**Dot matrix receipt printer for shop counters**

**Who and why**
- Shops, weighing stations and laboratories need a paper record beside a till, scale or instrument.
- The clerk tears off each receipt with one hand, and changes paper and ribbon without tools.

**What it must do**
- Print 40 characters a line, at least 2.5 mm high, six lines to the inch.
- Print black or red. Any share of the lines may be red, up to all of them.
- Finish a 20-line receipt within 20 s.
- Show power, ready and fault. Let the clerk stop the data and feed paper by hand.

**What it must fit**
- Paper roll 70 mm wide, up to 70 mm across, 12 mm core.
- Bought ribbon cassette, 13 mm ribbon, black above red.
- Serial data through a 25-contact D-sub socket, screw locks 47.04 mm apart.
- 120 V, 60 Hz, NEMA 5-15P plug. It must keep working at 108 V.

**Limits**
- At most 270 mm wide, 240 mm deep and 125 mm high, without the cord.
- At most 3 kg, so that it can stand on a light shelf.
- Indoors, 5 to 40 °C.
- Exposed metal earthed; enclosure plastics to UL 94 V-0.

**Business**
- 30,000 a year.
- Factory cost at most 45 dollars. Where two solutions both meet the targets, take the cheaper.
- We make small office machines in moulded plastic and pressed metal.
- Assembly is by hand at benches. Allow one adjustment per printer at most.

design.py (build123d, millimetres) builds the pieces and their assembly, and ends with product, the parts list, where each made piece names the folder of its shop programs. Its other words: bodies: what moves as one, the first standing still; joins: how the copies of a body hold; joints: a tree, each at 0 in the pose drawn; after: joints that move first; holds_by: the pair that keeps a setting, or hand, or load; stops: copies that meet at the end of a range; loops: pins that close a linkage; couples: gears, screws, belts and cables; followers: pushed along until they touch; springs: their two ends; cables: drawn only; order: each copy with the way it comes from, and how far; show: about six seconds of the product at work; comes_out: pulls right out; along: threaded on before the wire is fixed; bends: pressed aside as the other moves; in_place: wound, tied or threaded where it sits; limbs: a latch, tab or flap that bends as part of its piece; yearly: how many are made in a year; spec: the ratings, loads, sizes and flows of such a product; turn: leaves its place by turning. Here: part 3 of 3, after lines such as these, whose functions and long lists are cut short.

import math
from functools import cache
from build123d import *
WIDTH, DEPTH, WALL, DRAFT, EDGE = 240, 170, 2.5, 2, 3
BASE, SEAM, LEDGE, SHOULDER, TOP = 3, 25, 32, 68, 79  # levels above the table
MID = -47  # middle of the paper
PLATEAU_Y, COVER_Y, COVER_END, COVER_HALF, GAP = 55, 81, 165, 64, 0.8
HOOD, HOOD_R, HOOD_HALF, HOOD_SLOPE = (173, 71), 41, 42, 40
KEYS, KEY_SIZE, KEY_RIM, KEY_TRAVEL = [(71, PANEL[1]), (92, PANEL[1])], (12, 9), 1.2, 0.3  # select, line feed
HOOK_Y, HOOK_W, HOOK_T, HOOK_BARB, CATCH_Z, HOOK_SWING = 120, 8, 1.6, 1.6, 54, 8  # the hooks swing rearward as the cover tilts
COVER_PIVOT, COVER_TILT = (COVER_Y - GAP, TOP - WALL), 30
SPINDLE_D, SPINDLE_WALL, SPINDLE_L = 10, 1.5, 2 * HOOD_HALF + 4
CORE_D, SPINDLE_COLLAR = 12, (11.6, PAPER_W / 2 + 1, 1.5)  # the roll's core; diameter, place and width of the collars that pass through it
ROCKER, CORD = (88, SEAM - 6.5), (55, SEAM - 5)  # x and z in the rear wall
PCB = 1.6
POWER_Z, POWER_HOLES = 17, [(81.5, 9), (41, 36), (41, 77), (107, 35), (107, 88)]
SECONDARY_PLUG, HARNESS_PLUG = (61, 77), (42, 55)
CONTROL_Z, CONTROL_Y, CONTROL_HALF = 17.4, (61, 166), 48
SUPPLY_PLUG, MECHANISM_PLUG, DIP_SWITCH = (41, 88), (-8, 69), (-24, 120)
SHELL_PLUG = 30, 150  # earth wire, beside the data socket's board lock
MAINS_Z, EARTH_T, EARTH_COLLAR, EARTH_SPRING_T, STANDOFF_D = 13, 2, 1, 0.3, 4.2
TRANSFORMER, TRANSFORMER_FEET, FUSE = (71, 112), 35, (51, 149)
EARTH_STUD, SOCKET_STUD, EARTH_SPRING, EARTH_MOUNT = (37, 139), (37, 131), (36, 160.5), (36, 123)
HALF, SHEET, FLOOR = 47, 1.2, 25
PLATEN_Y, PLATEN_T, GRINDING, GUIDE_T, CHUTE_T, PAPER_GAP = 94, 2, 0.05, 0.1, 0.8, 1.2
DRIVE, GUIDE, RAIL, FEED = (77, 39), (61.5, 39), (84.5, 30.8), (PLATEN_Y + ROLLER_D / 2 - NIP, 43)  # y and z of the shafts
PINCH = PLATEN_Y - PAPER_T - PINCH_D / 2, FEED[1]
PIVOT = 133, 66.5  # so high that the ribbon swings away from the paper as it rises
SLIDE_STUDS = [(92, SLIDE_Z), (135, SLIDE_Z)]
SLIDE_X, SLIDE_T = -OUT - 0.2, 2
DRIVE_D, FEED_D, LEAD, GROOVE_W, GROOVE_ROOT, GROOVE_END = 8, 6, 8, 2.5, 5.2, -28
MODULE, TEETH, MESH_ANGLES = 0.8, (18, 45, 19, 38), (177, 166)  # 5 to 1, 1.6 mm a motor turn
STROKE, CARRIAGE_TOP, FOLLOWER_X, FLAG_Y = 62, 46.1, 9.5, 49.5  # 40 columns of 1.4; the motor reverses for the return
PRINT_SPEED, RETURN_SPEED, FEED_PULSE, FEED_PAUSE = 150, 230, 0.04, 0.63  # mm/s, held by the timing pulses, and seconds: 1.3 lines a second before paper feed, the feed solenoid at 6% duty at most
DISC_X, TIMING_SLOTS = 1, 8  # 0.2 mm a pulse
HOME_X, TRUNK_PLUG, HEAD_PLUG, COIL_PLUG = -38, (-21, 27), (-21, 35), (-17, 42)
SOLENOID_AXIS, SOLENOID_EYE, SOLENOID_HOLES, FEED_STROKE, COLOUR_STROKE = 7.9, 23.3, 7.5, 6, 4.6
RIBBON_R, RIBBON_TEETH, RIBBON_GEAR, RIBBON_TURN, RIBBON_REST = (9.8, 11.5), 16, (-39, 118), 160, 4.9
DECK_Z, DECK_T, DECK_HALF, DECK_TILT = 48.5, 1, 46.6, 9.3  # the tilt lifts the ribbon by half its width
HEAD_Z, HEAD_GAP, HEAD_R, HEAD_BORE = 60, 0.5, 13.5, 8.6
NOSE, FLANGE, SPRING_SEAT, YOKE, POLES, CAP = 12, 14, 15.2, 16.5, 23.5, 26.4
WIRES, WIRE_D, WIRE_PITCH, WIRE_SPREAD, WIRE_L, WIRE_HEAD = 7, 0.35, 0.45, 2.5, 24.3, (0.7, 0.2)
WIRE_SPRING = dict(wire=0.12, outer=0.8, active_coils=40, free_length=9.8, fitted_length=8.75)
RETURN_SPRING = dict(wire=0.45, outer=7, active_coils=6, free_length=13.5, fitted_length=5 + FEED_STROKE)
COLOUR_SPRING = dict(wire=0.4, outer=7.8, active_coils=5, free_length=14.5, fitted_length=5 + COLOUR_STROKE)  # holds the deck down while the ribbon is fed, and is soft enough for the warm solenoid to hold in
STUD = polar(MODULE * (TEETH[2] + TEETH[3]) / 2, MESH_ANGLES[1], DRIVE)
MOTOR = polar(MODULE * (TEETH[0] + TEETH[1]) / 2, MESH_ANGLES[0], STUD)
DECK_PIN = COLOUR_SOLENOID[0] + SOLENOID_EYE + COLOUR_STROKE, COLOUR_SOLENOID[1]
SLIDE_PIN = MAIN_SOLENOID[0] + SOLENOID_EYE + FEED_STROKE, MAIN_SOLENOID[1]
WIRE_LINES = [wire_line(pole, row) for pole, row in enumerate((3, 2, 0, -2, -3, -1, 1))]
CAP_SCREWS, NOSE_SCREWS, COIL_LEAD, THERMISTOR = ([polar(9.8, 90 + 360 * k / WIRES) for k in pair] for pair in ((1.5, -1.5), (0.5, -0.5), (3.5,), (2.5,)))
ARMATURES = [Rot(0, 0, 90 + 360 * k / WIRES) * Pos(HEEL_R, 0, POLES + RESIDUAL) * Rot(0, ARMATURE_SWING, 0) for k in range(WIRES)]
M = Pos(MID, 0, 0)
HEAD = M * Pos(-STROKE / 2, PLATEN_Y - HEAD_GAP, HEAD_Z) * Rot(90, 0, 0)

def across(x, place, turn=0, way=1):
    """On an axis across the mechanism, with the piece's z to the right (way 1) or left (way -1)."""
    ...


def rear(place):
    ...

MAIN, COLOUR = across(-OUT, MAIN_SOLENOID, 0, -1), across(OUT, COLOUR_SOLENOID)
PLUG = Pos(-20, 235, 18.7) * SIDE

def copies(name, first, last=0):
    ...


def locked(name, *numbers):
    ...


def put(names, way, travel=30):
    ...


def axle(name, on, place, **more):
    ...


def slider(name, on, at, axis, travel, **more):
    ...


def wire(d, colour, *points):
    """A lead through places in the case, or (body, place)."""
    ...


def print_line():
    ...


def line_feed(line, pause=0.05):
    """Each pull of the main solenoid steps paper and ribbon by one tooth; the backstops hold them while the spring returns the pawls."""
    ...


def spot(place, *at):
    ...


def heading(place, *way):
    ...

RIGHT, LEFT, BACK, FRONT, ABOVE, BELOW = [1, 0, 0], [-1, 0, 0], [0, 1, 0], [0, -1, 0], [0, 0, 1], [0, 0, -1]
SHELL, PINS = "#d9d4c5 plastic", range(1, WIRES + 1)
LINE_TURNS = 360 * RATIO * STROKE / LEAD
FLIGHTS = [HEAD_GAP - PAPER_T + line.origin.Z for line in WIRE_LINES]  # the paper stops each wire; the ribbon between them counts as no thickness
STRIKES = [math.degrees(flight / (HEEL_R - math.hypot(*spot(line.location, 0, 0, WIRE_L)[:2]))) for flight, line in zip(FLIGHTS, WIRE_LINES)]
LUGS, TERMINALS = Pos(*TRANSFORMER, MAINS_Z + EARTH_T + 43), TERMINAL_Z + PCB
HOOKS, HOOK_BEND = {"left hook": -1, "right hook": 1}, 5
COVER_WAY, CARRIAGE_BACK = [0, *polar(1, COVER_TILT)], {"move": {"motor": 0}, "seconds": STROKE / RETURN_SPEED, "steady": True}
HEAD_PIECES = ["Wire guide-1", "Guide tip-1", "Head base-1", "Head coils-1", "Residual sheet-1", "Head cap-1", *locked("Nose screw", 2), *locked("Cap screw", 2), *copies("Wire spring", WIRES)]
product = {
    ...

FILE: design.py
    "bodies": {
        "case": ["Bottom case-1"],
        "cover": ["Cover-1"],
        "rocker": ["Rocker-1"],
        **{name: [f"Key-{n}", f"Switch button-{n}"] for n, name in enumerate(("select", "line feed"), 1)},
        "motor": ["Motor shaft-1", "Pinion-1", "Timing disc-1"],
        "reduction": ["Reduction gear-1"],
        "drive": ["Drive shaft-1", "Drive gear-1", *copies("E-ring", 5, 6)],
        "carriage": ["Carriage-1", "Follower pin-1", *copies("Head screw", 2), *HEAD_PIECES],
        **{f"armature {n}": [f"Armature-{n}"] for n in PINS},
        **{f"wire {n}": [f"Print wire-{n}"] for n in PINS},
        "feed": ["Feed shaft-1", "Feed roller-1", "Ratchet-1", *copies("E-ring", 7, 8)],
        "pinch": ["Pinch roller-1", "Pinch axle-1"],
        "paper": ["Receipt-1"],
        "main plunger": ["Feed plunger-1", "Link pin-1"],
        "slide": ["Feed slide-1", "Pawl-1", "Ribbon pawl-1", *copies("Pawl screw", 2)],
        "colour plunger": ["Colour plunger-1", "Link pin-2"],
        "deck": ["Ribbon deck-1", "Ribbon cassette-1", "Ribbon-1", "Pawl-3", "Leaf screw, thread lock-4"],
        "ribbon drive": ["Ribbon gear-1", "Cassette roller-1", "E-ring-9"],
    },
    "joins": [
        ["Panel film-1", "Top case-1", "glue"], ["Power switch-1", "Bottom case-1", "snap"], ["Guide tip-1", "Wire guide-1", "glue"],
        *[[foot, "Bottom case-1", "glue"] for foot in copies("Foot", 4)],
        *[[bush, "Frame-1", "press"] for bush in copies("Bush", 4)],
        *[[f"Key-{n}", f"Switch button-{n}", "press"] for n in (1, 2)],
        ["Link pin-1", "Feed plunger-1", "press"], ["Link pin-2", "Colour plunger-1", "press"], ["Standoff-1", "Earth plate-1", "press"],
        ["Pinion-1", "Motor shaft-1", "press"], ["Timing disc-1", "Motor shaft-1", "press"], ["Follower pin-1", "Carriage-1", "press"],
        ["Feed roller-1", "Feed shaft-1", "press"], ["Pinch roller-1", "Pinch axle-1", "press"],
        *[[stud, "Frame-1", "stake"] for stud in ("Gear stud-1", *copies("Slide stud", 2))], ["Ribbon cassette-1", "Ribbon deck-1", "snap"],
        *[[part, "Power board-1", "solder"] for part in (*copies("Key switch", 2), *copies("Green lamp", 2), "Red lamp-1", *copies("Regulator", 2))],
        ["Data socket-1", "Control board-1", "solder"], ["Timing sensor-1", "Terminal board-1", "solder"], ["Home sensor-1", "Terminal board-1", "solder"],
        ["Spindle-1", "Top case-1", "rests"], ["Paper roll-1", "Spindle-1", "rests"],
    ],
    "joints": [
        {"name": "cover", "type": "turn-slide", "on": "case", "moves": "cover", "at": [MID, *COVER_PIVOT], "axis": COVER_WAY, "about": RIGHT, "range": {"turn": [0, COVER_TILT], "slide": [0, 70]},
         "comes_out": True, "holds_by": "hand", "after": {**dict.fromkeys(HOOKS, HOOK_BEND), "cover.turn": COVER_TILT}},  # no finger bends the hooks: a lift of 10 N at the hood does it by their slopes
        {"name": "rocker", "type": "hinge", "on": "case", "moves": "rocker", "at": spot(rear(ROCKER), 0, 0, 1), "axis": BELOW, "range": [0, 20], "holds_by": ["Rocker-1", "Power switch-1"]},
        *[slider(name, "case", [*p, LEDGE], BELOW, KEY_TRAVEL) for name, p in zip(("select", "line feed"), KEYS)],
        axle("motor", "case", MOTOR, axis=LEFT, range=[0, LINE_TURNS]), axle("reduction", "case", STUD, axis=LEFT), axle("drive", "case", DRIVE, axis=LEFT),
        slider("carriage", "case", [MID, *GUIDE], RIGHT, STROKE),
        *[{"name": f"armature {n}", "type": "hinge", "on": "carriage", "moves": f"armature {n}", "at": spot(HEAD * place, 0, 0, 0), "axis": heading(HEAD * place, 0, -1, 0),
           "range": [0, strike]} for n, place, strike in zip(PINS, ARMATURES, STRIKES)],
        *[slider(f"wire {n}", "carriage", spot(HEAD * line.location, 0, 0, 0), heading(HEAD * line.location, 0, 0, -1), flight) for n, line, flight in zip(PINS, WIRE_LINES, FLIGHTS)],
        axle("feed", "case", FEED, axis=LEFT), axle("pinch", "case", PINCH),
        slider("paper", "case", [MID, PLATEN_Y, HEAD_Z], ABOVE, 50, comes_out=True),  # it runs on to the roll's end, and is torn off
        slider("main plunger", "case", spot(MAIN, 0, 0, SOLENOID_AXIS), FRONT, FEED_STROKE),
        slider("slide", "case", [MID + SLIDE_X, *SLIDE_STUDS[0]], FRONT, FEED_STROKE),
        slider("colour plunger", "case", spot(COLOUR, 0, 0, SOLENOID_AXIS), FRONT, COLOUR_STROKE),
        axle("deck", "case", PIVOT, axis=LEFT, range=[0, DECK_TILT], holds_by="load"),  # the colour solenoid holds it up, and the spring on its plunger brings it down
        {"name": "ribbon drive", "type": "hinge", "on": "deck", "moves": "ribbon drive", "at": spot(M, *RIBBON_GEAR, DECK_Z), "axis": ABOVE},
    ],
    "stops": [
        *[{"joint": "carriage", "at": end, "between": ["Carriage-1", "Frame-1"]} for end in (0, STROKE)],
        *[{"joint": "slide", "at": end, "between": ["Feed slide-1", "Slide stud-1"]} for end in (0, FEED_STROKE)],
        {"joint": "deck", "at": 0, "between": ["Ribbon deck-1", "Platen-1"]},
        *[{"joint": f"armature {n}", "at": 0, "between": [f"Armature-{n}", "Head cap-1"]} for n in PINS],
    ],
    "loops": [
        {"between": ["slide", "main plunger"], "type": "slot", "at": [MID + SLIDE_X - 1, *SLIDE_PIN], "axis": RIGHT, "along": ABOVE},
        {"between": ["deck", "colour plunger"], "type": "slot", "at": [MID + DECK_HALF, *DECK_PIN], "axis": RIGHT, "along": ABOVE},
    ],
    "couples": [
        {"follows": "reduction", "drive": "motor", "ratio": -TEETH[0] / TEETH[1], "between": ["Reduction gear-1", "Pinion-1"]},
        {"follows": "drive", "drive": "reduction", "ratio": -TEETH[2] / TEETH[3], "between": ["Drive gear-1", "Reduction gear-1"]},
        {"follows": "carriage", "drive": "drive", "ratio": LEAD / 360, "between": ["Follower pin-1", "Drive shaft-1"]},
        {"follows": "paper", "drive": "feed", "between": ["Receipt-1", "Feed roller-1"], "friction": True},
        {"follows": "pinch", "drive": "feed", "between": ["Pinch roller-1", "Feed roller-1"], "friction": True},  # the paper between them turns it
    ],
    "followers": [{"joint": f"wire {n}", "between": [f"Print wire-{n}", f"Armature-{n}"], "toward": -1} for n in PINS],
    "limbs": [{"name": name, "of": "Cover-1", "box": [[MID + side * COVER_HALF - 2, HOOK_Y - 5, CATCH_Z - 5], [MID + side * COVER_HALF + 2, HOOK_Y + 5, SHOULDER - 0.2]],
               "at": [MID + side * (COVER_HALF - HOOK_T / 2), HOOK_Y, SHOULDER], "axis": [0, side, 0], "range": [0, HOOK_BEND]} for name, side in HOOKS.items()],
    "bends": [["Pawl-1", "Ratchet-1"], ["Pawl-2", "Ratchet-1"], ["Pawl-3", "Ribbon gear-1"], ["Ribbon pawl-1", "Ribbon gear-1"], ["Paper guide-1", "Receipt-1"],
              *[["Ribbon-1", nose] for nose in ("Wire guide-1", "Guide tip-1", *copies("Print wire", WIRES))]],  # for red, the ribbon is drawn over the head's nose
    "springs": [
        *[{"copy": copy, "from": ["case", spot(place, 15, 0, SOLENOID_AXIS)], "to": [body, spot(place, 15 + sizes["fitted_length"], 0, SOLENOID_AXIS)]}
          for copy, body, place, sizes in (("Return spring-1", "main plunger", MAIN, RETURN_SPRING), ("Colour spring-1", "colour plunger", COLOUR, COLOUR_SPRING))],
        *[{"copy": f"Wire spring-{n}", "from": ["carriage", spot(HEAD * line.location, 0, 0, WIRE_L - WIRE_HEAD[1] - WIRE_SPRING["fitted_length"])],
           "to": [f"wire {n}", spot(HEAD * line.location, 0, 0, WIRE_L - WIRE_HEAD[1])]} for n, line in zip(PINS, WIRE_LINES)],
    ],
    "cables": [
        {"d": 6, "finish": "black rubber", "through": [["case", spot(PLUG, 0, -5.2, 46), RIGHT], ["case", [CORD[0] - 10, 228, 10], [1, -1, 0]], ["case", spot(rear(CORD), 0, 0, 24), FRONT]]},
        wire(1.8, "black", spot(rear(CORD), 1, 0, -6.5), (CORD[0] + 6, 158, 20), (ROCKER[0] - 6, 156, 20), spot(rear(ROCKER), -0.4, 0, -17)),
        wire(1.8, "black", spot(rear(ROCKER), 7, 0, -20), (ROCKER[0] + 7, 146, 26), (FUSE[0] + 33, FUSE[1], 33), (FUSE[0] + 28, FUSE[1], MAINS_Z + 15)),
        wire(1.8, "black", (FUSE[0] + 7, FUSE[1], MAINS_Z + 15), (FUSE[0] + 8, 143, 52), (TRANSFORMER[0] - 8, 137, 60), spot(LUGS, -8, 20, 0)),
        wire(1.8, "white", spot(rear(CORD), 0, -1, -6.5), (CORD[0] + 2, 158, 28), (TRANSFORMER[0] + 6, 144, 52), (TRANSFORMER[0] + 8, 137, 60), spot(LUGS, 8, 20, 0)),
        wire(1.8, "green", spot(rear(CORD), -1, 0, -6.5), (48, 158, 21), (45, 149, 22), (55, 143, 21), (58, EARTH_STUD[1], 17), (EARTH_STUD[0] + 15, EARTH_STUD[1], MAINS_Z + EARTH_T + 1.65)),
        wire(1.8, "green", (SOCKET_STUD[0] + 15, SOCKET_STUD[1], MAINS_Z + EARTH_T + 1.65), (58, 131, 15), (56, 134.5, 9), (46, 135.5, 8), (32, 133, 8), (29.5, 122, 8), (29.5, 72, 9),
             (24.3, HARNESS_PLUG[1] + 4.5, 9.7), (20, 72, 8.5), (19, 100, 8), (17, 138, 8), (0, 149, 9),
             (MID + SHELL_PLUG[0] + 3, SHELL_PLUG[1], 12), (MID + SHELL_PLUG[0], SHELL_PLUG[1], CONTROL_Z - PCB)),  # earths the data socket's shell
        *[wire(1.5, "yellow", spot(LUGS, 8 * k, -20, 0), spot(LUGS, 7 * k, -26, 2), (SECONDARY_PLUG[0] + 4 * k, SECONDARY_PLUG[1] + 2, 45), (SECONDARY_PLUG[0] + 2 * k, SECONDARY_PLUG[1], POWER_Z + PCB)) for k in (-1, 1)],
        wire(3.5, "grey", (*HARNESS_PLUG, POWER_Z + PCB), (HARNESS_PLUG[0] - 2, HARNESS_PLUG[1], 31), (31, HARNESS_PLUG[1], 27), (28, HARNESS_PLUG[1], 14), (15, HARNESS_PLUG[1], 11),
             (MID + SUPPLY_PLUG[0] + 21, SUPPLY_PLUG[1] - 6, 11), (MID + SUPPLY_PLUG[0] + 3, SUPPLY_PLUG[1], 12), (MID + SUPPLY_PLUG[0], SUPPLY_PLUG[1], CONTROL_Z - PCB)),
        wire(4, "grey", spot(M, *TRUNK_PLUG, TERMINALS), spot(M, TRUNK_PLUG[0], TRUNK_PLUG[1] - 4, 38), spot(M, TRUNK_PLUG[0], 15.5, 32), spot(M, TRUNK_PLUG[0], 15.5, 17), spot(M, TRUNK_PLUG[0], 30, 9),
             spot(M, MECHANISM_PLUG[0], MECHANISM_PLUG[1] - 3, 12), spot(M, *MECHANISM_PLUG, CONTROL_Z - PCB)),
        wire(2, "orange", spot(M, *HEAD_PLUG, TERMINALS), spot(M, *HEAD_PLUG, 45), spot(M, -16, 48, 59), spot(M, -3, 50, 62), spot(M, 5, 51, 57), spot(M, 0, 52, 51),  # its slack lies in a loop behind the fence
             *[("carriage", spot(HEAD, *COIL_LEAD[0], CAP + z)) for z in (14, 10, 1.5)]),
        *[wire(1.2, colour, spot(M, COIL_PLUG[0] + 10 + 2 * k, COIL_PLUG[1], TERMINALS), spot(M, -7 + 2 * k, 42, 57), spot(M, DISC_X + 6, 41 - 2 * k, 61), spot(across(HALF, MOTOR), 9 - 18 * k, 5, -41), spot(across(HALF, MOTOR), 9 - 18 * k, 1.4, -40.5))
          for k, colour in enumerate(("red", "black"))],
        *[wire(1.2, "blue", spot(M, COIL_PLUG[0] + 2 * k, COIL_PLUG[1], TERMINALS), spot(M, -25, 32 + 2 * k, 41), spot(M, -47, 32 + 2 * k, 41), spot(M, -56, 39 + 2 * k, 41), spot(MAIN, x, 8, 17), spot(MAIN, x, 0, 15)) for k, x in enumerate((-12, -9))],
        *[wire(1.2, "blue", spot(M, COIL_PLUG[0] + 4 + 2 * k, COIL_PLUG[1], TERMINALS), spot(M, -8, 22, 36 + 2 * k), spot(M, 12, 18, 29 + 2 * k), spot(M, 50, 18, 29 + 2 * k), spot(M, 66, 26, 27 + 2 * k),
               spot(M, 66, 90, 25 + 2 * k), spot(COLOUR, x, -6, 17), spot(COLOUR, x, 0, 15)) for k, x in enumerate((-12, -9))],
    ],
    "order": [
        {"group": "cap", "steps": [put("Head cap-1", FRONT), put(copies("Armature", WIRES), BACK)]},  # grease keeps them in their pockets
        {"group": "head", "steps": [
            put("Wire guide-1", FRONT), put("Guide tip-1", BACK), put("Head base-1", FRONT), put(locked("Nose screw", 2), BACK), put("Head coils-1", FRONT),
            *[put(f"{piece}-{n}", heading(HEAD * line.location, 0, 0, 1)) for n, line in zip(PINS, WIRE_LINES) for piece in ("Wire spring", "Print wire")],
            put("Residual sheet-1", FRONT), put("@cap", FRONT), put(locked("Cap screw", 2), FRONT)]},
        {"group": "pinch", "steps": [put("Roller holder-1", ABOVE), put("Pinch roller-1", BACK), put("Pinch axle-1", LEFT)]},
        {"group": "terminal", "steps": [put("Terminal board-1", ABOVE), put(["Timing sensor-1", "Home sensor-1"], ABOVE)]},
        {"group": "motor", "steps": [put(["Motor-1", "Motor shaft-1"], ABOVE), put("Timing disc-1", LEFT)]},
        {"group": "main solenoid", "steps": [put("Feed solenoid-1", ABOVE), put("Return spring-1", BACK), put("Feed plunger-1", BACK), put("Link pin-1", LEFT)]},
        {"group": "colour solenoid", "steps": [put("Colour solenoid-1", ABOVE), put("Colour spring-1", BACK), put("Colour plunger-1", BACK)]},
        {"group": "slide", "steps": [put("Feed slide-1", ABOVE), put(["Pawl-1", "Ribbon pawl-1"], LEFT), put(copies("Pawl screw", 2), LEFT)]},
        {"group": "deck", "steps": [put("Ribbon deck-1", ABOVE), put("Ribbon gear-1", BELOW), put("E-ring-9", RIGHT), put("Pawl-3", BELOW), put("Leaf screw, thread lock-4", BELOW)]},
        {"group": "mechanism", "steps": [
            put("Frame-1", ABOVE), put("Gear stud-1", RIGHT), put(copies("Slide stud", 2), LEFT), put(copies("Cushion", 4), ABOVE),
            put("Paper guide-1", ABOVE, 50), {"put": ["Platen-1"], "path": [[0, 3, 0], [0, 0, 50]]}, put("Chute plate-1", BACK, 80), put(locked("Frame screw", 4), ABOVE),
            put("Feed roller-1", ABOVE), put("Feed shaft-1", LEFT, 120), put("Bush-3", LEFT), put("Bush-4", RIGHT), put("Ratchet-1", LEFT), put(copies("E-ring", 7, 8), ABOVE),
            put("Pawl-2", LEFT), put("Leaf screw, thread lock-3", LEFT), put("@pinch", FRONT), put(locked("Leaf screw", 2), ABOVE),
            {"put": ["@motor"], "path": [[-13, 0, 0], [0, 0, 50]]}, put(locked("Motor screw", 2), RIGHT),
            put(copies("Board spacer", 2), ABOVE), put("@terminal", FRONT, 60), put(locked("Frame screw", 5, 6), ABOVE),
            put("Carriage-1", ABOVE, 50), put(copies("Guide shaft", 2), LEFT, 120), put("Drive shaft-1", RIGHT, 120), put("Bush-1", LEFT), put("Bush-2", RIGHT), put("Follower pin-1", ABOVE),
            put(copies("E-ring", 2), ABOVE), put(copies("E-ring", 10, 11), BACK), put("Drive gear-1", RIGHT), put(copies("E-ring", 5, 6), ABOVE),
            put("@colour solenoid", RIGHT), put(copies("Lock washer", 7, 8), LEFT), put(copies("Solenoid screw", 3, 4), LEFT), put("@deck", ABOVE), put("Link pin-2", RIGHT), put("Pivot rod-1", RIGHT, 120),
            put("@slide", LEFT), put(copies("E-ring", 13, 14), ABOVE), put(copies("E-ring", 3, 4), ABOVE), put("@main solenoid", LEFT), put(copies("Lock washer", 5, 6), RIGHT), put(copies("Solenoid screw", 2), RIGHT),
            put("Reduction gear-1", RIGHT), put("E-ring-12", ABOVE), put("Pinion-1", RIGHT), put("@head", ABOVE), put(copies("Head screw", 2), ABOVE)]},
        {"group": "select key", "steps": [put(["Key switch-1", "Switch button-1"], ABOVE), put("Key-1", ABOVE)]},
        {"group": "feed key", "steps": [put(["Key switch-2", "Switch button-2"], ABOVE), put("Key-2", ABOVE)]},
        *[{"group": f"sink {n}", "steps": [put(f"Heat sink-{n}", ABOVE), put(f"Regulator-{n}", LEFT), put(locked("Sink screw", n, n), LEFT)]} for n in (1, 2)],
        {"group": "power", "steps": [
            put("Power board-1", ABOVE), put("@sink 1", ABOVE), put("@sink 2", ABOVE), put(locked("Sink screw", 3, 4), BELOW),
            put([*copies("Green lamp", 2), "Red lamp-1"], ABOVE), put("@select key", ABOVE), put("@feed key", ABOVE)]},
        {"group": "control", "steps": [put("Control board-1", ABOVE), put("Data socket-1", BELOW)]},
        {"group": "earth", "steps": [put("Earth plate-1", ABOVE), put("Standoff-1", ABOVE)]},
        put("Bottom case-1", ABOVE), put("@earth", ABOVE), put("Mounting screw-14", ABOVE), put(["Earth spring-1", *copies("Earth lug", 2), "Transformer-1"], ABOVE), put(copies("Lock washer", 4), ABOVE), put(copies("Earth screw", 4), ABOVE),
        put("Fuse holder-1", ABOVE), put("@power", ABOVE), put([*copies("Mounting screw", 5, 9), *copies("Mounting screw", 15, 16)], ABOVE),
        put(["Power switch-1", "Rocker-1"], BACK), put(["Strain relief-1", "Mains plug-1"], ABOVE),
        put("@mechanism", ABOVE), {"put": copies("Cushion washer", 4), "path": [[0, 0, 1], [0, 2, 0], [0, 0, 30]]}, put(copies("Mounting screw", 4), ABOVE),
        put("@control", BELOW), put(copies("Mounting screw", 10, 13), BELOW), {"put": ["Hatch-1"], "path": [[6, 0, 0], [0, 0, -20]]}, put(["Hatch screw-1", "Bonding screw-1"], BELOW),
        put("Top case-1", ABOVE, 70), put(copies("Case screw", 4), BELOW, 50), put("Panel film-1", ABOVE), put(copies("Foot", 4), BELOW),
        put(["Ribbon cassette-1", "Cassette roller-1", "Ribbon-1"], ABOVE),
        {"group": "roll", "steps": [put("Paper roll-1", ABOVE), {"put": ["Spindle-1"], "path": [[0, 0, (SPINDLE_D - CORE_D) / 2], [-100, 0, 0]]}]}, put("@roll", ABOVE, 50), {"put": ["Paper web-1"], "in_place": "threaded"}, put("Receipt-1", ABOVE, 50),
        {**put("Cover-1", COVER_WAY, 100), "turn": {"at": [MID, *COVER_PIVOT], "axis": RIGHT, "angle": COVER_TILT}},
    ],
    "show": [
        {"move": {"rocker": 20}, "seconds": 0.2}, {"light": True, "seconds": 0.2},
        {"move": dict.fromkeys(HOOKS, HOOK_BEND), "seconds": 0.1}, {"move": {"cover.turn": COVER_TILT}, "seconds": 0.4}, {"move": {"cover.slide": 70}, "seconds": 0.4},
        *print_line(), *line_feed(1), CARRIAGE_BACK, {"move": {"deck": DECK_TILT}, "seconds": 0.2}, *print_line(), {"move": {"deck": 0}, "seconds": 0.2}, *line_feed(2), CARRIAGE_BACK,
        {"move": {"cover.slide": 0}, "seconds": 0.4}, {"move": {"cover.turn": 0}, "seconds": 0.4}, {"move": dict.fromkeys(HOOKS, 0), "seconds": 0.1},
        {"move": {"line feed": KEY_TRAVEL}, "seconds": 0.1}, *[move for line in range(3, 6) for move in line_feed(line, FEED_PAUSE)], {"move": {"line feed": 0}, "seconds": 0.1},
    ],
    "spec": {"volts": 120, "watts": 25, "size": [WIDTH, None, HOOD[1] + HOOD_R], "grams": 2300,
             "work": [{"drive": "motor", "by": "motor", "out": "carriage", "travel": STROKE, "newtons": 3, "rated": 8}]},
}
